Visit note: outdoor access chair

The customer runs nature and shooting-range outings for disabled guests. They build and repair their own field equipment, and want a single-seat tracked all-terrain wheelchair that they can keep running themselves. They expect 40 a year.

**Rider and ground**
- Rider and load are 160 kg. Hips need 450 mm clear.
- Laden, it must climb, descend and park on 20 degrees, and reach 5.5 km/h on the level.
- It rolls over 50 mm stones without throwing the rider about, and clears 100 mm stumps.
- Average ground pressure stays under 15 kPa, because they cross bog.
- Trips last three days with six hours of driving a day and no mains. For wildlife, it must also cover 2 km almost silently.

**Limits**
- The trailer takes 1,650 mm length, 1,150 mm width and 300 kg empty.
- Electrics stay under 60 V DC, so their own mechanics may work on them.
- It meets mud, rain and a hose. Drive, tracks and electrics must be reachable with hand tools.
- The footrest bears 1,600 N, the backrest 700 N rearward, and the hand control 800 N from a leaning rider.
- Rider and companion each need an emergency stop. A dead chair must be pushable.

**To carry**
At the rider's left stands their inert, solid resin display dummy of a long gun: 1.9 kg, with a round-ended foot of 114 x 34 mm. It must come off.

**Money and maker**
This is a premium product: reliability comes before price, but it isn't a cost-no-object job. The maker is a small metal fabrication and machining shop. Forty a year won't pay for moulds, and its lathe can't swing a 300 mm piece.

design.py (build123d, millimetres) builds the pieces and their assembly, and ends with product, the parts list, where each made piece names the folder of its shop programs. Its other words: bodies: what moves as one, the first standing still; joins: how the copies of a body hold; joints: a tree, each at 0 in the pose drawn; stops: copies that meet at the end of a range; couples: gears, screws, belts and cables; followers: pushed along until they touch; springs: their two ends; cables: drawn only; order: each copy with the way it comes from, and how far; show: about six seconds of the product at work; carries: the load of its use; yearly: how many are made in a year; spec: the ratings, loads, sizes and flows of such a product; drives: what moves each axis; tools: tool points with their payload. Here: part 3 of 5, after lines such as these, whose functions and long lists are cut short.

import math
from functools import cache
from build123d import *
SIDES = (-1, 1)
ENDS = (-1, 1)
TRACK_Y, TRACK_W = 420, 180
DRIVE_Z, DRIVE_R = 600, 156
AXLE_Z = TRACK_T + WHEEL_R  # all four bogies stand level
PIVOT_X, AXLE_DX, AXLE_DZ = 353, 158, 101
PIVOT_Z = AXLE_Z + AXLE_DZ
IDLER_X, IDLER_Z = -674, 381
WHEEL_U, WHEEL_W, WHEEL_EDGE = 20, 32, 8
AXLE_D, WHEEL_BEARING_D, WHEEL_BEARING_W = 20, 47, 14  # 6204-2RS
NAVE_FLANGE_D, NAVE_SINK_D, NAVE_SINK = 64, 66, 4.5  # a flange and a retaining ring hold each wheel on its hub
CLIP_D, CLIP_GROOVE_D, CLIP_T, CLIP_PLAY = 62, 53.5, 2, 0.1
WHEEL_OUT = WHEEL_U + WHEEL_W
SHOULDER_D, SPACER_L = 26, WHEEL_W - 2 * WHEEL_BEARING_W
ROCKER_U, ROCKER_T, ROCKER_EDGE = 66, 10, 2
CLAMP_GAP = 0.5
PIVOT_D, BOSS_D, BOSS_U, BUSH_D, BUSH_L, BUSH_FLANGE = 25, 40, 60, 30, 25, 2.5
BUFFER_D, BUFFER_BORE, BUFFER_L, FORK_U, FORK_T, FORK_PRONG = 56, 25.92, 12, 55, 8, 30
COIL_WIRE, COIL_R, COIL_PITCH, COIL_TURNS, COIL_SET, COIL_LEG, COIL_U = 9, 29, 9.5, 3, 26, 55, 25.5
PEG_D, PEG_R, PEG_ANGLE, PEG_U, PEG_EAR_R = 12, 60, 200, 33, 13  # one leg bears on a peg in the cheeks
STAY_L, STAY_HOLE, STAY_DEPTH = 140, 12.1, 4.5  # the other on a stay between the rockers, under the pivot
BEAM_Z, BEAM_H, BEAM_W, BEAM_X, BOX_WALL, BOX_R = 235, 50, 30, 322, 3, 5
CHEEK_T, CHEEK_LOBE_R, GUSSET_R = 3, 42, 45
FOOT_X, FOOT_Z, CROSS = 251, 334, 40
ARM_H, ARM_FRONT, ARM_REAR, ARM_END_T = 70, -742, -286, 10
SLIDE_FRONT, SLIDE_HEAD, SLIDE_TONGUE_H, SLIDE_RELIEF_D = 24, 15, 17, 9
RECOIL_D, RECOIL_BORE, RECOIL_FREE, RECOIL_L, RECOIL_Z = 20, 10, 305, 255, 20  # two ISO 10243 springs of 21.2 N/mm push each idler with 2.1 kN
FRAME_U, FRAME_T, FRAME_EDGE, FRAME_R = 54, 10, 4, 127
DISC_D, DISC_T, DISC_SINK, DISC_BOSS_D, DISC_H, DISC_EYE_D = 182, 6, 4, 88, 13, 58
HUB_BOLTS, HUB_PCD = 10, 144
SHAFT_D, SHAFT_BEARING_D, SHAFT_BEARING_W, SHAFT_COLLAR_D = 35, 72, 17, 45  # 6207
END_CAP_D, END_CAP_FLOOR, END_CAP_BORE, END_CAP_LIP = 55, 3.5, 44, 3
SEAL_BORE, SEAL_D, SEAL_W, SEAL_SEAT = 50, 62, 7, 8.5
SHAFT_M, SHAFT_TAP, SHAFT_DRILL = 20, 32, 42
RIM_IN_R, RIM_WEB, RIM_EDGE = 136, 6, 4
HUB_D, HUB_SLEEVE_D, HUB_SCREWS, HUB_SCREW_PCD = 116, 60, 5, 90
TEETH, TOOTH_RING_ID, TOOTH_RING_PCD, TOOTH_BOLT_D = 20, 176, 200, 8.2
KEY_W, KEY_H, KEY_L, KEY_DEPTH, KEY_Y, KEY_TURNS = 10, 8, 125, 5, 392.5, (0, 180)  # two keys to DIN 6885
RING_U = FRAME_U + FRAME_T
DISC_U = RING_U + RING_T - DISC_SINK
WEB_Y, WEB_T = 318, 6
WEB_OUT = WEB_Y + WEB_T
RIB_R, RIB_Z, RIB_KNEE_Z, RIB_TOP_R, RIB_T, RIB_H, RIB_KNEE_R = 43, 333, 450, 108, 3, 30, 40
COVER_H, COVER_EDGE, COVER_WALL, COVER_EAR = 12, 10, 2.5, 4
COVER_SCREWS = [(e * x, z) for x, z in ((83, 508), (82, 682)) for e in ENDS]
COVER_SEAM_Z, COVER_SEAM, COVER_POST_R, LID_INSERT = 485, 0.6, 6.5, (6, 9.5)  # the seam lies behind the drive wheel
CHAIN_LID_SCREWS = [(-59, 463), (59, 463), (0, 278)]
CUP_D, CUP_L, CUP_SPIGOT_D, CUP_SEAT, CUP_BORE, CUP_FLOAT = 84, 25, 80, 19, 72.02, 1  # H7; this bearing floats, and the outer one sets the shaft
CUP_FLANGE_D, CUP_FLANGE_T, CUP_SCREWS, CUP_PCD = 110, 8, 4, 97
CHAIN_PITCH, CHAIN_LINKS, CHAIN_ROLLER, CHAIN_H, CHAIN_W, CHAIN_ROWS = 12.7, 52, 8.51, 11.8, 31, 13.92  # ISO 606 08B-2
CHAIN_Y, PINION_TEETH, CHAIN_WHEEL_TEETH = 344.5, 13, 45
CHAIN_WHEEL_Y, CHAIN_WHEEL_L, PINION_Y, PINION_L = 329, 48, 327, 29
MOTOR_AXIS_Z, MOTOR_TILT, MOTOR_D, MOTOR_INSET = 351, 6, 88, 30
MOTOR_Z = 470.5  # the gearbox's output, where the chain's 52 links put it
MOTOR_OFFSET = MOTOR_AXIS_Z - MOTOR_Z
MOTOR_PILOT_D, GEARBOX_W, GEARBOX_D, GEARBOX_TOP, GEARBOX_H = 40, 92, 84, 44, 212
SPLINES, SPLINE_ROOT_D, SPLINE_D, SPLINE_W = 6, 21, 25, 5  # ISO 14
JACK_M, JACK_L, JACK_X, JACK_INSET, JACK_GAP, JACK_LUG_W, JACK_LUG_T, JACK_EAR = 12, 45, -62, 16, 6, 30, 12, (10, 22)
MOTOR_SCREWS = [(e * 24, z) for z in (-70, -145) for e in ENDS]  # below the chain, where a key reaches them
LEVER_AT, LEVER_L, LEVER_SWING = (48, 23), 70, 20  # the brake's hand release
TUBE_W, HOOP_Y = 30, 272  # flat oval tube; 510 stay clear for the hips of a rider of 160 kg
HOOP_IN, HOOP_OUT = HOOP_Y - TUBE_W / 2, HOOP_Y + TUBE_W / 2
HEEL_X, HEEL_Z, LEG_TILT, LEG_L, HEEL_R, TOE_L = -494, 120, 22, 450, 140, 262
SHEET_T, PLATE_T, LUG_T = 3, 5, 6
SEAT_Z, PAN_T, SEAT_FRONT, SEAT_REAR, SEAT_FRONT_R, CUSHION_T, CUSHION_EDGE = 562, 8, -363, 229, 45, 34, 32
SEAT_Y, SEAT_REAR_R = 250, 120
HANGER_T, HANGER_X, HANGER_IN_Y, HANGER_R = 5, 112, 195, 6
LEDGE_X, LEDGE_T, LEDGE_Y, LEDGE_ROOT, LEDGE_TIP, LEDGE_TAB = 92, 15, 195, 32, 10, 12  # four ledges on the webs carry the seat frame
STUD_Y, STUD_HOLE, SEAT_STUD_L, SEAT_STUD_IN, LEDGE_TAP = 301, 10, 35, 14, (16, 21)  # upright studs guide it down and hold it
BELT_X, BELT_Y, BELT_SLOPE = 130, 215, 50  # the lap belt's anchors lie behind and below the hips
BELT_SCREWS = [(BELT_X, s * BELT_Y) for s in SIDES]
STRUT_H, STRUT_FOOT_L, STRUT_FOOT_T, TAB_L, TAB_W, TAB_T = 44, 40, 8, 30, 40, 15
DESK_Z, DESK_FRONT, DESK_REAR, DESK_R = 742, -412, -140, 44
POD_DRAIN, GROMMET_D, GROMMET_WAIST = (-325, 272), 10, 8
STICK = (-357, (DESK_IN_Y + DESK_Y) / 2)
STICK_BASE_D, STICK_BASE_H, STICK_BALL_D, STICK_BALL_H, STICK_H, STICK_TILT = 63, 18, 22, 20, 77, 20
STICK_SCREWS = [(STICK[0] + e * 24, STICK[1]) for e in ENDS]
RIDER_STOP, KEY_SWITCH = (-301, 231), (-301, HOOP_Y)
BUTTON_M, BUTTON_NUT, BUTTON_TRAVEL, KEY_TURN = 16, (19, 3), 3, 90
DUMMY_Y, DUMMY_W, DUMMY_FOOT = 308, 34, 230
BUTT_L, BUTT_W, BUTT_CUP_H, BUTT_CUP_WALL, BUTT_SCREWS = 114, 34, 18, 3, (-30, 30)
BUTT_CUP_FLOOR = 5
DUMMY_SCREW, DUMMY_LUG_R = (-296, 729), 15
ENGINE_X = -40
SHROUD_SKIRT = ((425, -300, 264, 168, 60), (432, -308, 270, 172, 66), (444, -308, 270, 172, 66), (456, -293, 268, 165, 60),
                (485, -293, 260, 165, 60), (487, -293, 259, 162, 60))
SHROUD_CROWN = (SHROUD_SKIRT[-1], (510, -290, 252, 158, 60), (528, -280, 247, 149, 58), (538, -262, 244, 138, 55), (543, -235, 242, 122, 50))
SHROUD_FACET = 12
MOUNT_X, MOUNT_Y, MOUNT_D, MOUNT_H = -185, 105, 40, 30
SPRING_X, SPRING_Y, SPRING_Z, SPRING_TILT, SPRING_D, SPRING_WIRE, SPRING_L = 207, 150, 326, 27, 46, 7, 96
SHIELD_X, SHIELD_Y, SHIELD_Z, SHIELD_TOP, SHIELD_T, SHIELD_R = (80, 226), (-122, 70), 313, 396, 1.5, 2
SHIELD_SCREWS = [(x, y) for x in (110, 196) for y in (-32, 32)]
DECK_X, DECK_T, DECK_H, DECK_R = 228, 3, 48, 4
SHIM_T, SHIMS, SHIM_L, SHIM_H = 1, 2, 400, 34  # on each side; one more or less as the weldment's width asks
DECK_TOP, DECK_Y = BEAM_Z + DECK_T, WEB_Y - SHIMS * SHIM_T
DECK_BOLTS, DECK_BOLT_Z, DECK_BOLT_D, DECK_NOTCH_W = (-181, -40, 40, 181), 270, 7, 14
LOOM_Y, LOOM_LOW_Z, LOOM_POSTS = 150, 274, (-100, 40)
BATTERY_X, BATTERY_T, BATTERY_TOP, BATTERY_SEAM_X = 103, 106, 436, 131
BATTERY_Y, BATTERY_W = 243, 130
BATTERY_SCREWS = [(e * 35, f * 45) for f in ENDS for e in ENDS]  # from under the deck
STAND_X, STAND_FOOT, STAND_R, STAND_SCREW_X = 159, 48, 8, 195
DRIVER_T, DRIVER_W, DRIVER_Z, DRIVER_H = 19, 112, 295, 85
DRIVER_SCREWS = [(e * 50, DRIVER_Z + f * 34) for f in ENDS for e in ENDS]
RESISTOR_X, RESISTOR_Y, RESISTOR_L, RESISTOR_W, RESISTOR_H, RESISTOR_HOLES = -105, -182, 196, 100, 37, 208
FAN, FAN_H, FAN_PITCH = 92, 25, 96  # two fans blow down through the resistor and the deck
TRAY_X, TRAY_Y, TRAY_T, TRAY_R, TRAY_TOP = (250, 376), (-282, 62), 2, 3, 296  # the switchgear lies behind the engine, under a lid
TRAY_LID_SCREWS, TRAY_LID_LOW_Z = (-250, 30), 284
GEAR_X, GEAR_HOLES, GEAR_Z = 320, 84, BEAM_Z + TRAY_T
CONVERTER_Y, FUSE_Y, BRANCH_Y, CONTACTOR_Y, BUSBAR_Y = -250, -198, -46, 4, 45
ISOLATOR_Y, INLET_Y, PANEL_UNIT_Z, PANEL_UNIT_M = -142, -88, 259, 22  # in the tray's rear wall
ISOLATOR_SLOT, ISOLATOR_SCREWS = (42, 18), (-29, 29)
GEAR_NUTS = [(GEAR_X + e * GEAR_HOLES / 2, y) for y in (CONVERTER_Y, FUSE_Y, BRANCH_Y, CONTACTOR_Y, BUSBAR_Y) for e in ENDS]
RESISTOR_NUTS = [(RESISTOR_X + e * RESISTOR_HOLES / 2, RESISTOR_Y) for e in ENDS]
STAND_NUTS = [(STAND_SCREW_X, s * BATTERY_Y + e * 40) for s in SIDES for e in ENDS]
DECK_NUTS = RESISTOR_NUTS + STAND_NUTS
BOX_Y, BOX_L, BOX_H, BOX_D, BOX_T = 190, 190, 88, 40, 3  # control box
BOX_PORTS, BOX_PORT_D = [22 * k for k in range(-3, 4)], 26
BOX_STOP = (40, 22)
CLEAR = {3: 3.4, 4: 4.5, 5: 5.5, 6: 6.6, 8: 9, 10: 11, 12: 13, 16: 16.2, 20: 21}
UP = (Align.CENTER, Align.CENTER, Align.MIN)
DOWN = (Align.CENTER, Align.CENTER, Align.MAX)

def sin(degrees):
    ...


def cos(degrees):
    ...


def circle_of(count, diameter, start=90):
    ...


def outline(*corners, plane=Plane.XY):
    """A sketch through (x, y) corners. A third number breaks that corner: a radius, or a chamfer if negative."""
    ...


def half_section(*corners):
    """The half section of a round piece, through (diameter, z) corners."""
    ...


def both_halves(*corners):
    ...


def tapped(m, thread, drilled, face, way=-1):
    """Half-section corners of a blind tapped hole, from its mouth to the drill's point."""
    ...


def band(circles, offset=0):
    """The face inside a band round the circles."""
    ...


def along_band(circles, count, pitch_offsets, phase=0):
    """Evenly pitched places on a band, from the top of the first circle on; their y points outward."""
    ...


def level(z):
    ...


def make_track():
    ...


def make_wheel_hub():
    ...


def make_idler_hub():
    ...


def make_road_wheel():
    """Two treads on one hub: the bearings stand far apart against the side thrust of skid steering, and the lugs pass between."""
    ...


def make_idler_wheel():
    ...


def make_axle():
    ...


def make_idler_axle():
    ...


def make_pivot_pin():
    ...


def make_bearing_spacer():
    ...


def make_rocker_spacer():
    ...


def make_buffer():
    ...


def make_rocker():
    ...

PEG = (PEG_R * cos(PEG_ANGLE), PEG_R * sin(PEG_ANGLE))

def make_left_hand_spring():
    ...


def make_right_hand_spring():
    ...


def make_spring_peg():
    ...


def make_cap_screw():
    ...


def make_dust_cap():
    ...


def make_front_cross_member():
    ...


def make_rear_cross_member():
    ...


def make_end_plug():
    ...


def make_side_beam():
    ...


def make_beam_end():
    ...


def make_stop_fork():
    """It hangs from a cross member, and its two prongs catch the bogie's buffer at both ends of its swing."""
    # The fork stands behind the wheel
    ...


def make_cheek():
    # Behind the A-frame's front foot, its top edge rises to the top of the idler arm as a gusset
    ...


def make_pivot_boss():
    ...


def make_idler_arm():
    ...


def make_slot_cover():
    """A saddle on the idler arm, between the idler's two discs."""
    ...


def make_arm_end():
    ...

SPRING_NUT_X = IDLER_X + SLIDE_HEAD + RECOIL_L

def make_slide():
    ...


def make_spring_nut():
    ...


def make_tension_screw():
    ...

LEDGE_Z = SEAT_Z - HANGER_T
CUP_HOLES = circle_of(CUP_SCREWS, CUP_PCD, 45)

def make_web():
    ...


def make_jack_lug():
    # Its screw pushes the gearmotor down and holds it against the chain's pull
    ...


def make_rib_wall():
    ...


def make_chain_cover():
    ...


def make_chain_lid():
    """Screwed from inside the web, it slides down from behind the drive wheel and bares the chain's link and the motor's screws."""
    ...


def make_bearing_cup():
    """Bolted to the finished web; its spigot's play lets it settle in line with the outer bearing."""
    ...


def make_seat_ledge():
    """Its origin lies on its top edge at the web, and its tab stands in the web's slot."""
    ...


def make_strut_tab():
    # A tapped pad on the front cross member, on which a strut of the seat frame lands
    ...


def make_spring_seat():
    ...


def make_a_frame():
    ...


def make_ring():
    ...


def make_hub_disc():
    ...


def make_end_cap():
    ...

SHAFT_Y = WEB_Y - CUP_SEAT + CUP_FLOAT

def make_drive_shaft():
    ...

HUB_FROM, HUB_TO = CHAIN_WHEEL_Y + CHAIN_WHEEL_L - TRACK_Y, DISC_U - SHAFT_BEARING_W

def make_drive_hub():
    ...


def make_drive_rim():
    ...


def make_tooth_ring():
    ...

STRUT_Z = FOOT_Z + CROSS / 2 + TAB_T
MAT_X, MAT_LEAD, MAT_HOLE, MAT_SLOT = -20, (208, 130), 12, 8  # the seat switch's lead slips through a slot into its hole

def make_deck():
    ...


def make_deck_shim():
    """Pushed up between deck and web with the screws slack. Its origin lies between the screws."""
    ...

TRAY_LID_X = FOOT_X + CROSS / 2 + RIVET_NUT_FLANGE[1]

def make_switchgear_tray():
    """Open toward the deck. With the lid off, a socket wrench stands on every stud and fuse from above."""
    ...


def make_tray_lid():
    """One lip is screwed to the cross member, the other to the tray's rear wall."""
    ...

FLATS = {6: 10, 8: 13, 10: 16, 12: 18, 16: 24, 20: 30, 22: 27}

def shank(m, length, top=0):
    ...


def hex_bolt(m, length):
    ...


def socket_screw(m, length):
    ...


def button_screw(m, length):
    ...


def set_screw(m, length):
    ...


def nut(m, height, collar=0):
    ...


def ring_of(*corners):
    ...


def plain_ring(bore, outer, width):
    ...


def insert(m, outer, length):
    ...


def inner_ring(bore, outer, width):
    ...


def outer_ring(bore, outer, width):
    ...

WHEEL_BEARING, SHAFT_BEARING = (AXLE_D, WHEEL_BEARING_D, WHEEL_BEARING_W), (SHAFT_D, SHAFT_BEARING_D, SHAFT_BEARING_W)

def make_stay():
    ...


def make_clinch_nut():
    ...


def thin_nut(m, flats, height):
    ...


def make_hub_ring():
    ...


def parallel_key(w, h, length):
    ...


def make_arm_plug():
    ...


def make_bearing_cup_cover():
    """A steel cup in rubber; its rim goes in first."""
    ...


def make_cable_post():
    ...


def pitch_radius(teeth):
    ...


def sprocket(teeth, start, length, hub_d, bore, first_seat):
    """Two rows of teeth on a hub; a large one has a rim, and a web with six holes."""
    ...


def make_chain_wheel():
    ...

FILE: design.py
def spline(play):
    with BuildSketch() as section:
        Circle((SPLINE_ROOT_D + play) / 2)
        with PolarLocations(0, SPLINES, 90):
            Rectangle(SPLINE_D, SPLINE_W + play, align=(Align.MIN, Align.CENTER))
        Circle(SPLINE_D / 2 + 2 * play, mode=Mode.INTERSECT)
    return section.sketch


@cache
def make_pinion():
    return sprocket(PINION_TEETH, PINION_Y, PINION_L, 37, spline(0.02), -90)


@cache
def make_chain():
    teeth = (CHAIN_WHEEL_TEETH, PINION_TEETH)
    wheels = [(0, z, pitch_radius(t)) for z, t in zip((DRIVE_Z, MOTOR_Z), teeth)]
    pins = along_band(wheels, CHAIN_LINKS, [t * CHAIN_PITCH / 2 / math.pi - pitch_radius(t) for t in teeth])
    with BuildPart() as chain:
        for z, t in ((0, 6.1), (-12.6, 3.4), (12.6, 3.4)):
            with BuildSketch(level(z)):
                add(band(wheels, CHAIN_H / 2))
                add(band(wheels, -CHAIN_H / 2), mode=Mode.SUBTRACT)
            extrude(amount=t / 2, both=True)
        with BuildSketch():
            with Locations(*pins):
                Circle(CHAIN_ROLLER / 2)
        extrude(amount=CHAIN_W / 2 - 2, both=True)
    return chain.part


def motor_plane(along, s):
    """Square to the motor's axis, so far ahead of the output shaft."""
    return Plane((-along * cos(MOTOR_TILT), MOTOR_OFFSET + along * sin(MOTOR_TILT), s * MOTOR_INSET), (0, 0, 1), (-cos(MOTOR_TILT), sin(MOTOR_TILT), 0))


MOTOR_BELL, BRAKE_FROM, BRAKE_TO, MOTOR_STUDS, MOTOR_PLUG = 126, 152, 198, (66, 86, 106), 139


@cache
def make_left_gearmotor():
    """A bevel stage on the motor's axis, and a helical stage up to the output."""
    ear_low, ear_top = JACK_EAR
    with BuildPart() as motor:
        with BuildSketch(motor_plane(30, -1)):
            Circle(MOTOR_D / 2)
        extrude(amount=MOTOR_BELL - 30)
        split(bisect_by=Plane.YZ.offset(-RIB_R - 3), keep=Keep.BOTTOM)
        with BuildSketch(motor_plane(30, -1)):
            Circle(MOTOR_INSET - 2)
        extrude(amount=30)
        with BuildSketch(motor_plane(MOTOR_BELL, -1)):
            Circle(MOTOR_D / 2 + 1)
            with GridLocations(42, 72, 2, 2):
                Circle(8)
        extrude(amount=BRAKE_FROM - MOTOR_BELL)
        with BuildSketch(motor_plane(MOTOR_BELL, -1)):
            Circle(MOTOR_D / 2 + 1)
            Circle(MOTOR_D / 2 - 2, mode=Mode.SUBTRACT)
        extrude(amount=-2, mode=Mode.SUBTRACT)  # the end bell's seam
        with Locations(motor_plane(BRAKE_FROM, -1)), GridLocations(46, 79, 2, 2):
            Cylinder(3, 5, align=UP)
        with BuildSketch():
            with Locations((0, GEARBOX_TOP - GEARBOX_H / 2)):
                RectangleRounded(GEARBOX_W, GEARBOX_H, 16)
        extrude(amount=-GEARBOX_D)
        with Locations((GEARBOX_W / 2 + 3.5, MOTOR_OFFSET + 7, -1)):
            Cylinder(12, 6, align=DOWN)  # oil plug
        extrude(outline((0, MOTOR_OFFSET + 40), (-95, MOTOR_OFFSET + 52), (-95, MOTOR_OFFSET + 55), (0, MOTOR_OFFSET + 68), plane=level(-MOTOR_INSET)), 3,
                both=True)
        with Locations((JACK_X / 2 - 6, (ear_low + ear_top) / 2, -JACK_INSET)):
            Box(12 - JACK_X, ear_top - ear_low, 20)
        Cylinder(MOTOR_PILOT_D / 2, WEB_T - 1, align=UP)
        with Locations(motor_plane(MOTOR_STUDS[1], -1).location * Pos(-MOTOR_D / 2, 0, 0)):
            Box(20, 26, 62)
        with Locations(motor_plane(MOTOR_PLUG, -1).location * Pos(-MOTOR_D / 2, 0, 0)):
            Box(20, 14, 14)
        with Locations((0, 0, WEB_T)):
            Cylinder(15.1, 46 + 0.5, align=DOWN, mode=Mode.SUBTRACT)
        with Locations(*MOTOR_SCREWS):
            Cylinder(8 / 2, 16, align=DOWN, mode=Mode.SUBTRACT)
    return motor.part


@cache
def make_right_gearmotor():
    with BuildPart() as motor:
        mirror(make_left_gearmotor(), Plane.XY)
    return motor.part


LEVER_PLANE = Plane((0, *LEVER_AT), (0, 1, 0), (1, 0, 0))


@cache
def make_brake():
    with BuildPart() as brake:
        revolve(half_section((0, 0), (84, 0), (84, 7), (72, 7), (72, 10), (80, 10), (80, 13), (76, 13), (76, 34, 3), (56, 34), (56, BRAKE_TO - BRAKE_FROM, 3),
                             (0, BRAKE_TO - BRAKE_FROM)), Axis.Z)
        with Locations((0, 0, 7)), PolarLocations(38, 3, 30):
            Cylinder(3.5, 14, align=UP)
        with BuildSketch(*[LEVER_PLANE.offset(e * 7.2) for e in ENDS]):
            add(band([(0, 0, 7), (-14, 0, 8)]))
            Circle(3.05, mode=Mode.SUBTRACT)
        extrude(amount=3, both=True)
    return brake.part


@cache
def make_brake_lever():
    """Pulled forward, its cam lifts the brake and stays past centre; a switch then bars the drive."""
    with BuildPart() as lever:
        with BuildSketch(LEVER_PLANE):
            add(band([(0, 0, 8), (LEVER_L - 8, 0, 4)]))
        extrude(amount=4, both=True)
        with Locations(LEVER_PLANE):
            Cylinder(3, 20)
            with Locations((LEVER_L, 0)):
                Sphere(12)
    return lever.part


MOTOR_SHAFT_END = PINION_Y + PINION_L - CLAMP_GAP - WEB_Y


@cache
def make_gearmotor_shaft():
    with BuildPart() as shaft:
        revolve(half_section((0, -40), (30, -40), (30, PINION_Y - WEB_Y), (0, PINION_Y - WEB_Y)), Axis.Z)
        extrude(spline(-0.02), MOTOR_SHAFT_END)
        revolve(half_section((0, MOTOR_SHAFT_END), (8, MOTOR_SHAFT_END), *tapped(8, 18, 22, MOTOR_SHAFT_END)[1:]), Axis.Z, mode=Mode.SUBTRACT)
    return shaft.part


# ---- Engine-generator, bought as one unit

def shroud_solid(wall):
    """Round at the front and faceted at the rear corners, with a bead round its skirt and a crease under its crown."""
    def sections(rows, last):
        for k, (z, front, rear, half, r) in enumerate(rows):
            z += -wall if wall and (k == len(rows) - 1 if last else k == 0) else 0
            side = [(front + wall, half - wall, r - wall), (rear - wall, half - wall, wall / 2 - SHROUD_FACET)]
            yield Pos(0, 0, z) * Face(Wire(outline(*side, *[(x, -y, corner) for x, y, corner in reversed(side)]).edges()))

    with BuildPart() as shroud:
        loft(list(sections(SHROUD_SKIRT, False)), ruled=True)
        loft(list(sections(SHROUD_CROWN, True)))
    return shroud.part


TANK_Y, FILLER_X = 118, -235
TANK_SIDE = ((-333, 418, 8), (-190, 418, 8), (-190, 530, 8), (-296, 530, 24))


@cache
def make_engine_cover():
    top = SHROUD_CROWN[-1][0]
    with BuildPart() as cover:
        add(shroud_solid(0))
        for s in SIDES:
            for y, rise, nose in ((92, 13, -205), (106, 7, -222)):
                extrude(outline((nose, top - 2), (222, top - 2), (205, top + rise, rise), (-110, top + rise, 200), plane=Plane.XZ.offset(s * y)), 7, both=True)
        add(shroud_solid(3), mode=Mode.SUBTRACT)
        with BuildSketch(level(top)):
            with Locations((30, 0)), GridLocations(20, 84, 16, 2):
                Rectangle(12, 76)  # cooling air comes in here, from the channel between the ribs
            with Locations((FILLER_X, 0)):
                Circle(11)
        extrude(amount=14, both=True, mode=Mode.SUBTRACT)
        extrude(outline(*TANK_SIDE, plane=Plane.XZ), TANK_Y, both=True, mode=Mode.SUBTRACT)
    return cover.part


@cache
def make_fuel_tank():
    with BuildPart() as tank:
        extrude(outline(*TANK_SIDE, plane=Plane.XZ), TANK_Y, both=True)
        with Locations((FILLER_X, 0, TANK_SIDE[2][1])):
            Cylinder(11, 28, align=UP)
        with Locations((FILLER_X, 0, SHROUD_CROWN[-1][0])):
            Cylinder(16, 4, align=UP)
            with PolarLocations(10, 6):
                Box(3, 3, 15, align=UP)
        with Locations(Plane((-305, 0, 488), z_dir=(-cos(35), 0, sin(35)))):
            Cylinder(24, 34, align=UP)  # filler cap
    return tank.part


def spring_plane(s, along=0):
    return Plane((SPRING_X, s * SPRING_Y, SPRING_Z), (cos(SPRING_TILT), 0, sin(SPRING_TILT)), (-sin(SPRING_TILT), 0, cos(SPRING_TILT))).offset(along)


ENGINE_FOOT_Z, ENGINE_FOOT_T, SUMP_Z = DECK_TOP + MOUNT_H, 10, 325


@cache
def make_engine():
    with BuildPart() as engine:
        with BuildSketch(level(SUMP_Z)):
            with Locations((ENGINE_X - 10, 0)):
                RectangleRounded(220, 240, 70)
        extrude(amount=115)
        with Locations((ENGINE_X, 0, 440)):
            Cylinder(60, 15, align=UP)
        with Locations((ENGINE_X, 0, 455)):
            Cylinder(112, 35, align=UP)
            with PolarLocations(88, 16):
                Box(44, 3, 70, align=UP)
        with BuildSketch(Plane.YZ.offset(55)):
            with Locations((0, 382)):
                RectangleRounded(84, 80, 20)
        extrude(amount=167)
        with BuildSketch(*[Plane.YZ.offset(72 + 12 * k) for k in range(10)]):
            with Locations((0, 382)):
                RectangleRounded(124, 112, 14)
        extrude(amount=4)
        with Locations((-170, 0, 425)):
            Box(40, 120, 24)
        with Locations((MOUNT_X, 0, ENGINE_FOOT_Z)):
            Box(MOUNT_D, 2 * MOUNT_Y + MOUNT_D, ENGINE_FOOT_T, align=UP)
        extrude(outline((MOUNT_X - 10, ENGINE_FOOT_Z + 5), (MOUNT_X + 18, ENGINE_FOOT_Z + 5), (-140, SUMP_Z + 5), (-150, SUMP_Z + 70),
                        (MOUNT_X - 10, SUMP_Z + 10), plane=Plane.XZ), 75, both=True)
        with Locations(*[(MOUNT_X, s * MOUNT_Y) for s in SIDES]):
            Hole(CLEAR[8] / 2, depth=None)
        with Locations(spring_plane(0, SPRING_L)):
            Box(44, 2 * SPRING_Y + 26, 16, align=UP)
        with Locations(*[spring_plane(s, SPRING_L) for s in SIDES]):
            Cylinder(8 / 2, 16, align=UP, mode=Mode.SUBTRACT)
        with Locations(*[(*at, SHIELD_Z + SHIELD_T) for at in SHIELD_SCREWS]):
            Cylinder(7, 40, align=UP)
            Cylinder(6 / 2, 12, align=UP, mode=Mode.SUBTRACT)
    return engine.part


REGULATOR_X, REGULATOR_SIDE_X, REGULATOR_Z, REGULATOR_W = 75, 53, 285, 110


@cache
def make_generator():
    with BuildPart() as generator:
        with Locations((ENGINE_X, 0, SUMP_Z)):
            Cylinder(92, 70, align=DOWN)
            with PolarLocations(94, 24):
                Box(8, 4, 62, align=DOWN)
        with Locations((REGULATOR_SIDE_X, 0, REGULATOR_Z + 5)):
            Box(36, REGULATOR_W, 56)
        with Locations(*[Plane((REGULATOR_X - 4, y, REGULATOR_Z), z_dir=(1, 0, 0)) for y in (-30, 0, 30)]):
            Cylinder(7, 4, align=UP)
    return generator.part


@cache
def make_muffler():
    with BuildPart() as muffler:
        with BuildSketch(Plane.YZ.offset(SHIELD_X[0] + 4)):
            with Locations((-87, 361)):
                RectangleRounded(50, 68, 20)
        extrude(amount=134)
        with BuildSketch(Plane((212, -87, 377), z_dir=(cos(8), 0, sin(8)))):
            Circle(11)
            Circle(9.5, mode=Mode.SUBTRACT)
        extrude(amount=82)
    return muffler.part


@cache
def make_air_filter():
    with BuildPart() as box:
        with Locations((125, 93, 358)):
            Box(120, 62, 66)
        fillet(box.edges(), 10)
    return box.part


STUD_L = 18


@cache
def make_engine_mount():
    with BuildPart() as mount:
        revolve(half_section(*shank(8, STUD_L - 3), (MOUNT_D, 0), (MOUNT_D, MOUNT_H), (8, MOUNT_H), (8, MOUNT_H + STUD_L + 5, -0.6), (0, MOUNT_H + STUD_L + 5)),
                Axis.Z)
    return mount.part


@cache
def make_engine_spring():
    """A tie rod inside the coil, with rubber stops, holds the engine within 3 mm of its place."""
    plate, r = 6, (SPRING_D - SPRING_WIRE) / 2
    with BuildPart() as spring:
        with BuildLine():
            coil = Helix((SPRING_L - 2 * plate) / 6, SPRING_L - 2 * plate + 3, r - 0.5, (0, 0, plate - 1.5))
        with BuildSketch(Plane(coil @ 0, z_dir=coil % 0)):
            Circle(SPRING_WIRE / 2)
        sweep(path=coil, is_frenet=True)
        revolve(half_section(*shank(8, STUD_L), (SPRING_D, 0), (SPRING_D, plate), (22, plate), (22, SPRING_L / 2, 3), (8, SPRING_L / 2), (8, SPRING_L - plate),
                             (0, SPRING_L - plate)), Axis.Z)
        revolve(half_section((0, SPRING_L - plate), (SPRING_D, SPRING_L - plate), (SPRING_D, SPRING_L), (8, SPRING_L), (8, SPRING_L + 13, -0.6),
                             (0, SPRING_L + 13)), Axis.Z)
    return spring.part


# ---- Bought electrics

BATTERY_POLES, BATTERY_DATA_X, BATTERY_DATA_Z, POLE_H = (258, 290), 20, 299, 8
BATTERY_H, BATTERY_TAP = BATTERY_TOP - DECK_TOP, 12


@cache
def make_battery():
    """Its poles and its data socket lie in a recess of the side that faces the engine."""
    # Both sides take the same battery, so the right one has the seam of its lid toward the front
    with BuildPart() as battery:
        with BuildSketch():
            RectangleRounded(BATTERY_T, BATTERY_W, 4)
        extrude(amount=BATTERY_H)
        with BuildSketch(Plane.YZ.offset(BATTERY_X - BATTERY_SEAM_X)):
            Rectangle(BATTERY_W, BATTERY_H, align=(Align.CENTER, Align.MIN))
            Rectangle(BATTERY_W - 3, BATTERY_H - 1.5, align=(Align.CENTER, Align.MIN), mode=Mode.SUBTRACT)
        extrude(amount=1, both=True, mode=Mode.SUBTRACT)
        with BuildSketch(Plane.XZ.offset(BATTERY_W / 2)):
            with Locations((0, sum(BATTERY_POLES) / 2 + 2 - DECK_TOP)):
                RectangleRounded(76, 64, 8)
            with Locations(*[(0, z - DECK_TOP) for z in BATTERY_POLES]):
                Circle(8, mode=Mode.SUBTRACT)
            with Locations((-BATTERY_DATA_X, BATTERY_DATA_Z - DECK_TOP)):
                Circle(5, mode=Mode.SUBTRACT)
        extrude(amount=-POLE_H, mode=Mode.SUBTRACT)
        with Locations(*BATTERY_SCREWS):
            Cylinder(6 / 2, BATTERY_TAP, align=UP, mode=Mode.SUBTRACT)
    return battery.part


DRIVER_BASE, DRIVER_POT, DRIVER_LEADS = 7.5, 8, [11 * k for k in range(-3, 4)]


@cache
def make_driver():
    """Its seven leads are potted into one end."""
    with BuildPart() as driver:
        Box(DRIVER_W, DRIVER_H, DRIVER_BASE, align=UP)
        Box(DRIVER_W - 24, DRIVER_H, DRIVER_T - 5, align=UP)
        with GridLocations(10, 0, 9, 1):
            Box(3, DRIVER_H, DRIVER_T, align=UP)
        with Locations((-(DRIVER_W + DRIVER_POT) / 2, 0)):
            Box(DRIVER_POT, DRIVER_H, DRIVER_T, align=UP)
        with Locations(*[(y, z - DRIVER_Z) for y, z in DRIVER_SCREWS]):
            Hole(CLEAR[4] / 2)
    return driver.part


GEAR_BASE = 5


def switchgear(length, width, height, poles):
    """A unit on a base with two screw holes; its terminals stand on top."""
    with BuildPart() as unit:
        with BuildSketch():
            RectangleRounded(GEAR_HOLES + 14, width, 4)
        extrude(amount=GEAR_BASE)
        with BuildSketch():
            RectangleRounded(length, width, min(width / 2 - 1, 8))
        extrude(amount=height)
        with Locations(*[(x, y, height) for x, y in poles]):
            Cylinder(5, POLE_H, align=UP)
        with GridLocations(GEAR_HOLES, 0, 2, 1):
            Hole(CLEAR[5] / 2)
    return unit.part


CONVERTER = (68, 50, 26, ((-24, 14), (-24, -14), (20, 14)))
BUSBAR = (68, 22, 18, ((-24, 0), (0, 0), (24, 0)))
CONTACTOR = (60, 50, 44, ((0, -14), (-20, 0), (18, 12)))
FUSE = (68, 30, 22, ((-22, 0), (22, 0)))
BRANCH = (68, 44, 24, ((0, 0), (-24, 11), (-24, -11), (24, -11)))
RESISTOR_POLES = ((34, 16), (14, 26))


@cache
def make_brake_resistor():
    """Sealed tubular elements in a duct that is open below, under two guarded fans."""
    top, bore = RESISTOR_H + FAN_H, FAN / 2 - 2
    with BuildPart() as unit:
        with BuildSketch():
            RectangleRounded(RESISTOR_HOLES + 14, 24, 4)
        extrude(amount=GEAR_BASE)
        Box(RESISTOR_L, RESISTOR_W, RESISTOR_H, align=UP)
        Box(RESISTOR_L - 8, RESISTOR_W - 4, RESISTOR_H - 2, align=UP, mode=Mode.SUBTRACT)
        with Locations((0, 0, RESISTOR_H / 2)), GridLocations(0, 18, 1, 5):
            Cylinder(6, RESISTOR_L - 4, rotation=(0, 90, 0))
        with BuildSketch(level(RESISTOR_H)):
            with GridLocations(FAN_PITCH, 0, 2, 1):
                RectangleRounded(FAN, FAN, 6)
        extrude(amount=FAN_H)
        with Locations((0, 0, top)), GridLocations(FAN_PITCH, 0, 2, 1):
            Cylinder(bore, FAN_H + 2, align=DOWN, mode=Mode.SUBTRACT)
            Cylinder(18, FAN_H - 2, align=DOWN)
        with BuildSketch(level(top)):
            with GridLocations(FAN_PITCH, 0, 2, 1):
                for r in (38, 31, 24):
                    Circle(r + 1)
                    Circle(r - 1, mode=Mode.SUBTRACT)
                for turn in (45, -45):
                    Rectangle(FAN, 3, rotation=turn)
        extrude(amount=-2)
        with BuildSketch(Plane.YZ.offset(RESISTOR_L / 2)):
            with Locations(*RESISTOR_POLES):
                Circle(6)
        extrude(amount=POLE_H)
        with GridLocations(RESISTOR_HOLES, 0, 2, 1):
            Hole(CLEAR[5] / 2)
    return unit.part


PANEL_UNIT_L, ISOLATOR_FLANGE, ISOLATOR_TURN = 30, 9, 90
ISOLATOR_STUDS, ISOLATOR_TABS, INLET_PINS = ((-18, 0), (18, 0)), ((-5, 11), (5, 11)), circle_of(3, 12, -30)


def isolator_shaft(play):
    return [(0, -8 - play), (16 + 2 * play, -8 - play), (16 + 2 * play, -4 + play), (12 + 2 * play, -4 + play), (12 + 2 * play, 6), (0, 6)]


@cache
def make_isolator():
    """Its body stands inside the tray, with two studs for the battery and two tabs for the 24 V line. Its neck and key pass through the slot."""
    with BuildPart() as switch:
        with BuildSketch(level(-TRAY_T)):
            RectangleRounded(48, 34, 6)
        extrude(amount=TRAY_T - PANEL_UNIT_L)
        with BuildSketch(level(-TRAY_T)):
            RectangleRounded(2 * ISOLATOR_SCREWS[1] + 14, 28, 7)
            with Locations(*[(x, 0) for x in ISOLATOR_SCREWS]):
                Circle(5 / 2, mode=Mode.SUBTRACT)
        extrude(amount=-ISOLATOR_FLANGE)
        with Locations((0, 0, -TRAY_T)):
            Cylinder(ISOLATOR_SLOT[1] / 2 - 0.5, TRAY_T + 5, align=UP)
        revolve(half_section(*isolator_shaft(0.1)), Axis.Z, mode=Mode.SUBTRACT)
        for d, places in ((10, ISOLATOR_STUDS), (6, ISOLATOR_TABS)):
            with Locations(*[(*at, -PANEL_UNIT_L) for at in places]):
                Cylinder(d / 2, POLE_H, align=DOWN)
    return switch.part


@cache
def make_isolator_key():
    with BuildPart() as key:
        revolve(half_section(*isolator_shaft(0)), Axis.Z)
        extrude(outline(*both_halves((16, 5.5, 2), (16, 18, 4)), plane=Plane.XZ), 4, both=True)
    return key.part


@cache
def make_charging_socket():
    """Its pins are plus, minus and drive inhibit."""
    with BuildPart() as socket:
        revolve(half_section(*shank(PANEL_UNIT_M, PANEL_UNIT_L), (34, 0), (34, 3), (28, 3), (28, 12, 3), (0, 12)), Axis.Z)
        with Locations(*[(*at, -PANEL_UNIT_L) for at in INLET_PINS]):
            Cylinder(2, POLE_H, align=DOWN)
    return socket.part


@cache
def make_joystick():
    with BuildPart() as base:
        revolve(half_section((0, -19), (30, -19), (30, 0), (STICK_BASE_D, 0), (STICK_BASE_D, 8), (STICK_BASE_D - 3, 8), (STICK_BASE_D - 17, STICK_BASE_H - 1),
                             (STICK_BASE_D - 17, STICK_BASE_H), (0, STICK_BASE_H)), Axis.Z)
        with Locations((0, 0, STICK_BALL_H)):
            Sphere(STICK_BALL_D / 2 + 0.1, mode=Mode.SUBTRACT)
        with Locations(*[(x - STICK[0], 0) for x, _ in STICK_SCREWS]):
            Cylinder(3 / 2, 7, align=UP, mode=Mode.SUBTRACT)
    return base.part


@cache
def make_joystick_lever():
    top = STICK_H - STICK_BALL_H
    with BuildPart() as lever:
        Sphere(STICK_BALL_D / 2)
        revolve(half_section((0, 5), (9, 5), (6, top - 20), (16, top - 20), (21, top - 10), (24, top - 10), (24, top - 4), (20, top - 4), (16, top, 2),
                             (0, top)), Axis.Z)
    return lever.part


BEZEL_H, BARREL_L = 6, 18


def make_stop_switch(rise=0):
    top = BEZEL_H + rise
    return ring_of((0, -BARREL_L), (BUTTON_M, -BARREL_L), (BUTTON_M, 0), (21, 0), (21, top, -0.8), (10.2, top), (10.2, rise - 6), (0, rise - 6))


def make_stop_head(rise=0):
    foot, top = rise + BUTTON_TRAVEL - 6, rise + 18
    return ring_of((0, foot), (10, foot), (10, top - 8), (28, top - 8), (28, top, 5), (0, top))


def make_key_switch():
    return ring_of((0, -BARREL_L), (BUTTON_M, -BARREL_L), (BUTTON_M, 0), (21, 0), (21, BEZEL_H, -0.8), (10.1, BEZEL_H), (10.1, -6), (0, -6))


@cache
def make_key():
    with BuildPart() as key:
        with Locations((0, 0, BEZEL_H)):
            Cylinder(5, BEZEL_H + 6, align=DOWN)
        extrude(outline((-4, BEZEL_H), (4, BEZEL_H), (4, 8), (9, 8, 2), (9, 18, 4), (-9, 18, 4), (-9, 8, 2), (-4, 8), plane=Plane.XZ), 1.5, both=True)
    return key.part


@cache
def make_seat_mat():
    with BuildPart() as mat:
        with BuildSketch():
            RectangleRounded(200, 250, 20)
            add(band([(85, 105, 9), (MAT_LEAD[0] - MAT_X, MAT_LEAD[1], 9)]))
        extrude(amount=1)
    return mat.part


CUSHION_Z = SEAT_Z + PAN_T
BELT_W, BELT_T, BELT_PLATE_T = 48, 2, 3


@cache
def make_lap_belt():
    """Buckled as it is worn, pulling down and back across the hips. Its steel plates lie under the cushion."""
    slant = Plane((BELT_X, 0, CUSHION_Z), (0, 1, 0), (sin(BELT_SLOPE), 0, cos(BELT_SLOPE)))
    side, lap = SEAT_Y - 4, 245
    with BuildPart() as belt:
        with BuildSketch(slant):
            for inset, mode in ((0, Mode.ADD), (BELT_T, Mode.SUBTRACT)):
                add(outline(*both_halves((side - inset, -25), (side - inset, 18, 40 - inset), (side - 13 - inset, 50), (side - 30 - inset, lap - inset, 130 - inset))),
                    mode=mode)
        extrude(amount=BELT_W / 2, both=True)
        split(bisect_by=Plane.XY.offset(CUSHION_Z))
        with Locations(slant.location * Pos(0, lap + 6, 0)):
            Box(72, 14, BELT_W + 8)
        with BuildSketch(level(CUSHION_Z)):
            for s in SIDES:
                add(outline((BELT_X - 31, s * side), (BELT_X + 31, s * side), (BELT_X + 12, s * (BELT_Y - 12), 10), (BELT_X - 12, s * (BELT_Y - 12), 10)))
            with Locations(*BELT_SCREWS):
                Circle(CLEAR[6] / 2, mode=Mode.SUBTRACT)
        extrude(amount=BELT_PLATE_T)
    return belt.part


def on_dummy(x, z):
    """A point of the chair's side view in the dummy's own plane."""
    x, z = x - HEEL_X, z - HEEL_Z
    return (x * cos(LEG_TILT) - z * sin(LEG_TILT), x * sin(LEG_TILT) + z * cos(LEG_TILT) - DUMMY_FOOT)


DUMMY_BOSS = DUMMY_Y - HOOP_OUT - SHEET_T


@cache
def make_dummy():
    """A solid resin casting: an outer shape only, with no bore and nothing that moves."""
    def rod(x, *corners):
        return revolve(outline(*[(x + c[0] / 2, *c[1:]) for c in corners]), Axis((x, 0, 0), (0, 1, 0)), mode=Mode.PRIVATE)

    with BuildPart() as dummy:
        with BuildSketch(Plane.XZ):
            SlotOverall(BUTT_L, BUTT_W)
        extrude(amount=-16)
        for a, b in (((-12, 10), (-12, 215)), ((12, 10), (8, 215)), ((-50, 12), (-50, 76)), ((-50, 74), (-14, 160))):
            extrude(band([(*a, 5.5), (*b, 5.5)]), 6, both=True)
        extrude(outline((-37, 247, 4), (16, 247, 4), (28, 273), (31, 420), (38, 424), (38, 456), (25, 500), (-20, 500), (-22, 462), (-77, 462, 3),
                        (-85, 392, 3), (-58, 386, 8), (-56, 330, 8), (-79, 314), (-65, 277), (-44, 272, 10)), DUMMY_W / 2, both=True)
        extrude(outline((-70, 464), (-143, 461, 300), (-224, 484, 3), (-243, 417, 3), (-172, 393, 300), (-75, 386)), 12, both=True)
        with BuildSketch(level(12), level(-12)):
            for rise in (0, 22, 44):
                add(band([(-226 + rise / 4, 424 + rise, 2), (-156 + rise / 4, 403 + rise, 2)]))
                add(band([(-148 + rise / 4, 402 + rise, 2), (-95 + rise / 4, 399 + rise, 2)]))
        extrude(amount=1.5, both=True, mode=Mode.SUBTRACT)
        extrude(outline((-60, 279), (-134, 231, 6), (-163, 240, 5), (-174, 280, 3), (-165, 285, 3), (-153, 270, 5), (-96, 306, 10), (-75, 313)), 14, both=True)
        with BuildSketch():
            add(band([(-76, 362, 28), (-76, 338, 28)]))
            add(band([(-92, 506, 17), (-88, 480, 17)]))
            add(band([(-75, 360, 19), (-77, 342, 21)]), mode=Mode.SUBTRACT)
            add(band([(-93, 506, 11), (-90, 483, 9)]), mode=Mode.SUBTRACT)
            add(band([(84, 414, 2), (118, 398, 2)]))
        extrude(amount=4, both=True)
        teeth = [c for k in range(13) for c in ((17, 506 + 12 * k), (25, 506 + 12 * k), (25, 512 + 12 * k), (17, 512 + 12 * k))]
        extrude(outline((-20, 495), (17, 495), *teeth, (24, 660), (24, 730), (10, 757), (-12, 757), (-22, 730)), DUMMY_W / 2 - 2, both=True)
        extrude(outline((-70, 468, 4), (-29, 468, 4), (-26, 712), (-46, 724), (-50, 540), (-82, 540), (-80, 490)), DUMMY_W / 2 - 3, both=True)
        with BuildSketch():
            with Locations((-23, 510), (-23, 700), (38, 310), (38, 385)):
                Rectangle(24, 26)
        extrude(amount=9, both=True)
        ribs = [c for k in range(18) for c in ((58, 540 + 9 * k), (66, 542.5 + 9 * k), (66, 546.5 + 9 * k))]
        add(rod(-73, (0, 524), (58, 524), *ribs, (58, 702), (58, 734, -1.5), (0, 734)))
        add(rod(0, (0, 750), (19, 750), (19, 764), (24, 765), (24, 772), (21, 773), (24, 778), (24, 807, -1.5), (0, 807)))
        add(rod(-3, (0, 200), (31, 200, -2), (31, 250), (0, 250)))
        with BuildPart():
            add(rod(65, (0, 282), (42, 282, -2), (42, 300), (38, 302), (38, 385), (42, 388), (42, 417, -2), (0, 417)))
            Box(1000, 1000, DUMMY_W, mode=Mode.INTERSECT)
        extrude(outline((70, 310), (96, 312, 3), (96, 360, 3), (70, 362)), 11, both=True)
        with Locations((*on_dummy(*DUMMY_SCREW), -DUMMY_BOSS)):
            Cylinder(9, DUMMY_BOSS, align=UP)
            Cylinder(6 / 2, 16, align=UP, mode=Mode.SUBTRACT)
    return dummy.part


# ---- Places

def facing(way, x, y, z):
    """A place whose z points along y (way = 1) or against it, and whose y points up."""
    return Location(Plane((x, y, z), (-way, 0, 0), (0, way, 0)))


def outward(s, y, x=0, z=0):
    return facing(s, x, s * y, z)


def inward(s, y, x=0, z=0):
    return facing(-s, x, s * y, z)


def upright(s, y, thickness, x=0, z=0):
    """For a plate drawn in the side view, that reaches from y outward by its thickness."""
    return facing(-1, x, y + thickness if s > 0 else -y, z)


def on_axle(s, x, z, e, u):
    """On a wheel's axis, u from the middle of the track, at its inner (e = -1) or outer end."""
    return facing(s * e, x, s * (TRACK_Y + e * u), z)


FLIP = Rot(180, 0, 0)
SLOPE = Pos(HEEL_X, 0, HEEL_Z) * Rot(0, LEG_TILT, 0)
REARWARD = Rot(0, 90, 90)
BOX_PLACE = Location(Plane((FOOT_X + CROSS / 2, BOX_Y, FOOT_Z), (0, 1, 0), (1, 0, 0)))
BOGIES = [(s, e * PIVOT_X, PIVOT_Z) for s in SIDES for e in ENDS]
AXLES = [(s, x + e * AXLE_DX, AXLE_Z) for s, x, _ in BOGIES for e in ENDS]
IDLERS = [(s, IDLER_X, IDLER_Z) for s in SIDES]
WHEEL_BEARINGS = [on_axle(*at, e, WHEEL_OUT - WHEEL_BEARING_W) for at in AXLES
                  for e in ENDS] + [on_axle(*at, e, u) for at in IDLERS for e in ENDS for u in (WHEEL_U, WHEEL_OUT - WHEEL_BEARING_W)]
NAVES = [on_axle(*at, 1, -WHEEL_OUT) for at in AXLES] + [on_axle(*at, e, WHEEL_U) for at in IDLERS for e in ENDS]
SHAFT_BEARINGS = [outward(s, y, 0, DRIVE_Z) for s in SIDES for y in (SHAFT_Y, TRACK_Y + HUB_TO)]
BUTT_PLACE = SLOPE * Pos(0, -DUMMY_Y, DUMMY_FOOT - BUTT_CUP_FLOOR)
STOPS = [Pos(*RIDER_STOP, DESK_Z), BOX_PLACE * Pos(BOX_STOP[0], BOX_H / 2, BOX_STOP[1]) * Rot(-90, 0, 0)]
KEY_PLACE = Pos(*KEY_SWITCH, DESK_Z)
LEAD_Z = DESK_Z - PLATE_T - GROMMET_D / 2
JACK_Z = MOTOR_Z + JACK_EAR[1]
LEDGES = [(s, e * LEDGE_X) for s in SIDES for e in ENDS]
STUDS = [(x, s * STUD_Y, LEDGE_Z, HANGER_T) for s, x in LEDGES] + [(-FOOT_X, s * HOOP_Y, STRUT_Z, STRUT_FOOT_T) for s in SIDES]
PORTS = [BOX_PLACE * Pos(x, -BOX_H / 2, BOX_PORT_D) * Rot(90, 0, 0) for x in BOX_PORTS]
BRAKES = [facing(-1, 0, s * WEB_Y, MOTOR_Z) * motor_plane(BRAKE_FROM, s).location for s in SIDES]
ISOLATOR_PLACE, INLET_PLACE = (Pos(TRAY_X[1], y, PANEL_UNIT_Z) * REARWARD for y in (ISOLATOR_Y, INLET_Y))
REAR_PIVOTS = [facing(-1, PIVOT_X, s * TRACK_Y, PIVOT_Z) for s in SIDES]


def hub(s, u):
    return outward(s, TRACK_Y + u, 0, DRIVE_Z)


def stand(s, z=0):
    return Location(Plane((STAND_X + PLATE_T, s * BATTERY_Y, z), (0, 1, 0), (1, 0, 0)))


if __name__ == "__main__":
    assembly = Compound(children=[
        facing(-1, -FOOT_X, 0, FOOT_Z) * make_front_cross_member(),  # Front cross member-1
        facing(-1, FOOT_X, 0, FOOT_Z) * make_rear_cross_member(),  # Rear cross member-1
        *[outward(s, TRACK_Y + FRAME_U, e * FOOT_X, FOOT_Z) * make_end_plug() for s in SIDES for e in ENDS],  # End plug
        *[Location(Plane((0, s * TRACK_Y, BEAM_Z + BEAM_H / 2), (0, 1, 0), (1, 0, 0))) * make_side_beam() for s in SIDES],  # Side beam
        *[Location(Plane((e * BEAM_X, s * TRACK_Y, BEAM_Z + BEAM_H / 2), (0, e, 0), (e, 0, 0))) * make_beam_end() for s in SIDES for e in ENDS],  # Beam end
        *[upright(s, TRACK_Y + u, CHEEK_T) * make_cheek() for s in SIDES for u in (-BEAM_W / 2 - CHEEK_T, BEAM_W / 2)],  # Cheek
        *[outward(s, TRACK_Y - BOSS_U, x, z) * make_pivot_boss() for s, x, z in BOGIES],  # Pivot boss
        *[facing(-1, ARM_REAR, s * TRACK_Y, IDLER_Z) * make_idler_arm() for s in SIDES],  # Idler arm

        *[Location(Plane((ARM_REAR, s * TRACK_Y, IDLER_Z), (0, 1, 0), (1, 0, 0))) * make_arm_end() for s in SIDES],  # Arm end
        *[upright(s, WEB_Y, WEB_T) * make_web() for s in SIDES],  # Web
        *[upright(s, WEB_OUT, RIB_H) * make_rib_wall() for s in SIDES],  # Rib wall
        *[Location(Plane((x, s * WEB_Y, LEDGE_Z), (0, s, 0), (s, 0, 0))) * make_seat_ledge() for s, x in LEDGES],  # Seat ledge
        *[Pos(-FOOT_X, s * HOOP_Y, STRUT_Z - TAB_T) * make_strut_tab() for s in SIDES],  # Strut tab
        *[facing(-e, 0, s * (TRACK_Y - FORK_U - FORK_T / 2) + e * FORK_T / 2, 0) * make_stop_fork() for s in SIDES for e in ENDS],  # Stop fork
        *[place * Pos(PEG) * make_spring_peg() for place in REAR_PIVOTS],  # Spring peg
        Pos(0, 0, BEAM_Z) * make_switchgear_tray(),  # Switchgear tray-1
        *[Pos(JACK_X, s * WEB_Y, JACK_Z + JACK_GAP) * Rot(0, 0, 90 - 90 * s) * make_jack_lug() for s in SIDES],  # Jack lug
        *[spring_plane(s).location * make_spring_seat() for s in SIDES],  # Spring seat
        *[on_axle(*at, e, BOSS_U) * ring_of((PIVOT_D, BUSH_FLANGE - BUSH_L), (BUSH_D + 0.05, BUSH_FLANGE - BUSH_L, -0.4), (BUSH_D + 0.05, 0), (38, 0), (38, BUSH_FLANGE), (PIVOT_D, BUSH_FLANGE, -0.4)) for at in BOGIES for e in ENDS],  # Pivot bush
        *[on_axle(*at, 1, 0) * make_pivot_pin() for at in BOGIES],  # Pivot pin
        *[on_axle(*at, e, ROCKER_U) * FLIP * make_dust_cap() for at in BOGIES for e in ENDS],  # Dust cap
        *[on_axle(*at, e, ROCKER_U) * make_rocker() for at in BOGIES for e in ENDS],  # Rocker
        *[place * Pos(0, 0, COIL_U) * make_left_hand_spring() for place in REAR_PIVOTS],  # Left-hand spring
        *[place * Pos(0, 0, -COIL_U) * make_right_hand_spring() for place in REAR_PIVOTS],  # Right-hand spring
        *[place * Pos(0, -PEG_R, -STAY_L / 2) * make_stay() for place in REAR_PIVOTS],  # Stay
        *[on_axle(*at, 1, 0) * make_axle() for at in AXLES],  # Axle
        *[on_axle(s, x - math.copysign(AXLE_DX, x), AXLE_Z, -1, WHEEL_OUT + 1) * make_buffer() for s, x, _ in BOGIES],  # Buffer
        *[on_axle(*at, 1, 0) * make_road_wheel() for at in AXLES],  # Road wheel
        *[on_axle(*at, e, WHEEL_U) * make_idler_wheel() for at in IDLERS for e in ENDS],  # Idler wheel
        *[place * make_wheel_hub() for place in NAVES[:len(AXLES)]],  # Wheel hub
        *[place * make_idler_hub() for place in NAVES[len(AXLES):]],  # Idler hub
        *[place * Pos(0, 0, NAVE_SINK - CLIP_T) * make_hub_ring() for place in NAVES],  # Hub ring
        *[place * inner_ring(*WHEEL_BEARING) for place in WHEEL_BEARINGS],  # Wheel bearing inner
        *[place * outer_ring(*WHEEL_BEARING) for place in WHEEL_BEARINGS],  # Wheel bearing outer
        *[on_axle(*at, e, u) * make_bearing_spacer() for at in IDLERS for e in ENDS for u in (WHEEL_U + WHEEL_BEARING_W, WHEEL_OUT)],  # Bearing spacer
        *[on_axle(*at, e, WHEEL_OUT) * make_rocker_spacer() for at in AXLES for e in ENDS],  # Rocker spacer
        *[on_axle(*at, e, ROCKER_U + ROCKER_T) * make_cap_screw() for at in AXLES + BOGIES for e in ENDS],  # Cap screw
        *[on_axle(*at, e, WHEEL_OUT + SPACER_L) * make_cap_screw() for at in IDLERS for e in ENDS],  # Cap screw
        *[outward(s, TRACK_Y + RING_U, e * FOOT_X, FOOT_Z) * make_cap_screw() for s in SIDES for e in ENDS],  # Cap screw
        *[facing(-1, x, s * TRACK_Y, z) * make_slide() for s, x, z in IDLERS],  # Slide
        *[on_axle(*at, 1, 0) * make_idler_axle() for at in IDLERS],  # Idler axle
        *[facing(-1, x, s * TRACK_Y, z) * make_slot_cover() for s, x, z in IDLERS],  # Slot cover
        *[Pos(x - (SHOULDER_D - 0.04) / 2 - 10, s * TRACK_Y, z) * Rot(0, -90, 0) * set_screw(8, 10) for s, x, z in IDLERS],  # Axle set screw
        *[Pos(x + SLIDE_HEAD, s * TRACK_Y, z + e * RECOIL_Z) * REARWARD * plain_ring(RECOIL_BORE, RECOIL_D, RECOIL_L) for s, x, z in IDLERS for e in ENDS],  # Recoil spring
        *[facing(-1, SPRING_NUT_X, s * TRACK_Y, IDLER_Z) * make_spring_nut() for s in SIDES],  # Spring nut
        *[Location(Plane((ARM_FRONT, s * TRACK_Y, IDLER_Z), (0, 1, 0), (-1, 0, 0))) * make_arm_plug() for s in SIDES],  # Arm plug
        *[Pos(ARM_REAR, s * TRACK_Y, IDLER_Z) * REARWARD * make_tension_screw() for s in SIDES],  # Tension screw
        *[Pos(ARM_REAR + ARM_END_T, s * TRACK_Y, IDLER_Z) * REARWARD * nut(12, 10.8) for s in SIDES],  # Tension locknut
        *[facing(-1, 0, s * TRACK_Y, 0) * make_track() for s in SIDES],  # Track
        *[outward(s, SHAFT_Y, 0, DRIVE_Z) * make_drive_shaft() for s in SIDES],  # Drive shaft
        *[outward(s, WEB_Y, 0, DRIVE_Z) * make_bearing_cup() for s in SIDES],  # Bearing cup
        *[inward(s, WEB_Y - CUP_FLANGE_T, x, DRIVE_Z + z) * socket_screw(6, 16) for s in SIDES for x, z in CUP_HOLES],  # Bearing cup screw
        *[outward(s, WEB_Y - CUP_L, 0, DRIVE_Z) * make_bearing_cup_cover() for s in SIDES],  # Bearing cup cover
        *[place * inner_ring(*SHAFT_BEARING) for place in SHAFT_BEARINGS],  # Shaft bearing inner
        *[place * outer_ring(*SHAFT_BEARING) for place in SHAFT_BEARINGS],  # Shaft bearing outer
        *[outward(s, KEY_Y, 0, DRIVE_Z) * Rot(0, 0, turn) * Pos(0, SHAFT_D / 2 - KEY_DEPTH) * parallel_key(KEY_W, KEY_H, KEY_L) for s in SIDES for turn in KEY_TURNS],  # Shaft key
        *[outward(s, CHAIN_WHEEL_Y, 0, DRIVE_Z) * make_chain_wheel() for s in SIDES],  # Chain wheel
        *[outward(s, CHAIN_Y) * make_chain() for s in SIDES],  # Chain
        *[outward(s, WEB_OUT + RIB_H) * make_chain_cover() for s in SIDES],  # Chain cover
        *[outward(s, WEB_OUT + RIB_H + COVER_EAR, x, z) * socket_screw(5, 40) for s in SIDES for x, z in COVER_SCREWS],  # Cover screw
        *[outward(s, WEB_OUT + RIB_H) * make_chain_lid() for s in SIDES],  # Chain lid
        *[inward(s, WEB_OUT, x, z) * insert(5, *LID_INSERT) for s in SIDES for x, z in CHAIN_LID_SCREWS],  # Chain lid insert
        *[inward(s, WEB_Y, x, z) * socket_screw(5, 16) for s in SIDES for x, z in CHAIN_LID_SCREWS],  # Chain lid screw
        *[hub(s, 0) * make_drive_hub() for s in SIDES],  # Drive hub
        *[on_axle(s, 0, DRIVE_Z, e, WHEEL_U) * make_drive_rim() for s in SIDES for e in ENDS],  # Drive rim
        *[hub(s, -WHEEL_U) * make_tooth_ring() for s in SIDES],  # Tooth ring
        *[on_axle(s, 0, DRIVE_Z, e, WHEEL_U + RIM_WEB) * Pos(at) * socket_screw(10, 25) for s in SIDES for e in ENDS for at in circle_of(HUB_SCREWS, HUB_SCREW_PCD)],  # Rim screw
        *[hub(s, WHEEL_U + RIM_WEB) * Pos(at) * socket_screw(8, 65) for s in SIDES for at in circle_of(HUB_SCREWS, TOOTH_RING_PCD, -90)],  # Tooth ring bolt
        *[hub(s, -WHEEL_U - RIM_WEB) * Pos(at) * FLIP * nut(8, 6.8, 2.4) for s in SIDES for at in circle_of(HUB_SCREWS, TOOTH_RING_PCD, -90)],  # Tooth ring nut
        *[hub(s, FRAME_U) * make_a_frame() for s in SIDES],  # A-frame
        *[hub(s, RING_U) * make_ring() for s in SIDES],  # Ring
        *[hub(s, DISC_U) * make_hub_disc() for s in SIDES],  # Hub disc
        *[hub(s, DISC_U + SEAL_SEAT - SEAL_W) * plain_ring(SEAL_BORE - 0.08, SEAL_D + 0.08, SEAL_W) for s in SIDES],  # Shaft seal
        *[hub(s, DISC_U + DISC_T) * Pos(at) * hex_bolt(10, 40) for s in SIDES for at in circle_of(HUB_BOLTS, HUB_PCD)],  # Hub bolt
        *[hub(s, FRAME_U) * Pos(at) * FLIP * nut(10, 8.4, 3) for s in SIDES for at in circle_of(HUB_BOLTS, HUB_PCD)],  # Hub nut
        *[hub(s, DISC_U) * make_end_cap() for s in SIDES],  # End cap
        *[hub(s, DISC_U + END_CAP_FLOOR) * hex_bolt(SHAFT_M, 30) for s in SIDES],  # Shaft bolt
        facing(-1, 0, -WEB_Y, MOTOR_Z) * make_left_gearmotor(),  # Left gearmotor-1
        facing(-1, 0, WEB_Y, MOTOR_Z) * make_right_gearmotor(),  # Right gearmotor-1
        *[place * make_brake() for place in BRAKES],  # Brake and encoder
        *[place * make_brake_lever() for place in BRAKES],  # Brake lever
        *[outward(s, WEB_Y, 0, MOTOR_Z) * make_gearmotor_shaft() for s in SIDES],  # Gearmotor shaft
        *[outward(s, WEB_OUT, x, MOTOR_Z + z) * button_screw(8, 20) for s in SIDES for x, z in MOTOR_SCREWS],  # Motor screw
        *[Pos(JACK_X, s * (WEB_Y - JACK_INSET), JACK_Z + JACK_L) * hex_bolt(JACK_M, JACK_L) for s in SIDES],  # Jack screw
        *[Pos(JACK_X, s * (WEB_Y - JACK_INSET), JACK_Z + JACK_GAP + JACK_LUG_T) * nut(JACK_M, 10.8) for s in SIDES],  # Jack locknut
        *[outward(s, PINION_Y, 0, MOTOR_Z) * make_pinion() for s in SIDES],  # Pinion
        *[outward(s, PINION_Y + PINION_L, 0, MOTOR_Z) * plain_ring(8.4, 34, 2) for s in SIDES],  # Pinion washer
        *[outward(s, PINION_Y + PINION_L + 2, 0, MOTOR_Z) * button_screw(8, 16) for s in SIDES],  # Pinion screw
        Pos(0, 0, BEAM_Z) * make_deck(),  # Deck-1
        *[upright(s, DECK_Y + k * SHIM_T, SHIM_T, 0, DECK_BOLT_Z) * make_deck_shim() for s in SIDES for k in range(SHIMS)],  # Deck shim
        *[inward(s, DECK_Y - DECK_T, x, DECK_BOLT_Z) * button_screw(6, 12) for s in SIDES for x in DECK_BOLTS],  # Deck screw
        *[Pos(x, LOOM_Y, DECK_TOP) * make_cable_post() for x in LOOM_POSTS],  # Cable post
        *[Pos(x, y, BEAM_Z) * FLIP * make_clinch_nut() for x, y in DECK_NUTS + GEAR_NUTS],  # Clinch nut
        *[Pos(TRAY_X[1] - TRAY_T, y, TRAY_LID_LOW_Z) * REARWARD * FLIP * make_clinch_nut() for y in TRAY_LID_SCREWS],  # Clinch nut
        *[Pos(x, y, GEAR_Z + GEAR_BASE) * socket_screw(5, 12) for x, y in GEAR_NUTS],  # Switchgear screw
        *[Pos(x, y, DECK_TOP + GEAR_BASE) * socket_screw(5, 12) for x, y in RESISTOR_NUTS],  # Resistor screw
        *[Pos(x, y, DECK_TOP + PLATE_T) * socket_screw(5, 12) for x, y in STAND_NUTS],  # Stand screw
        Pos(GEAR_X, CONVERTER_Y, GEAR_Z) * switchgear(*CONVERTER),  # Converter-1
        Pos(GEAR_X, BUSBAR_Y, GEAR_Z) * switchgear(*BUSBAR),  # Minus busbar-1
        Pos(GEAR_X, CONTACTOR_Y, GEAR_Z) * switchgear(*CONTACTOR),  # Contactor-1
        Pos(GEAR_X, FUSE_Y, GEAR_Z) * switchgear(*FUSE),  # Main fuse-1
        Pos(GEAR_X, BRANCH_Y, GEAR_Z) * switchgear(*BRANCH),  # Branch fuses-1
        Pos(RESISTOR_X, RESISTOR_Y, DECK_TOP) * make_brake_resistor(),  # Brake resistor-1
        ISOLATOR_PLACE * make_isolator(),  # Isolator-1
        ISOLATOR_PLACE * make_isolator_key(),  # Isolator key-1
        INLET_PLACE * make_charging_socket(),  # Charging socket-1
        *[ISOLATOR_PLACE * Pos(x, 0) * button_screw(5, 10) for x in ISOLATOR_SCREWS],  # Isolator screw
        INLET_PLACE * Pos(0, 0, -TRAY_T) * FLIP * thin_nut(PANEL_UNIT_M, FLATS[PANEL_UNIT_M], 6),  # Panel nut-1
        Pos() * make_tray_lid(),  # Tray lid-1
        *[Pos(x + TRAY_T, y, z) * REARWARD * button_screw(5, 10) for x, z in ((TRAY_LID_X, FOOT_Z), (TRAY_X[1], TRAY_LID_LOW_Z)) for y in TRAY_LID_SCREWS],  # Tray lid screw
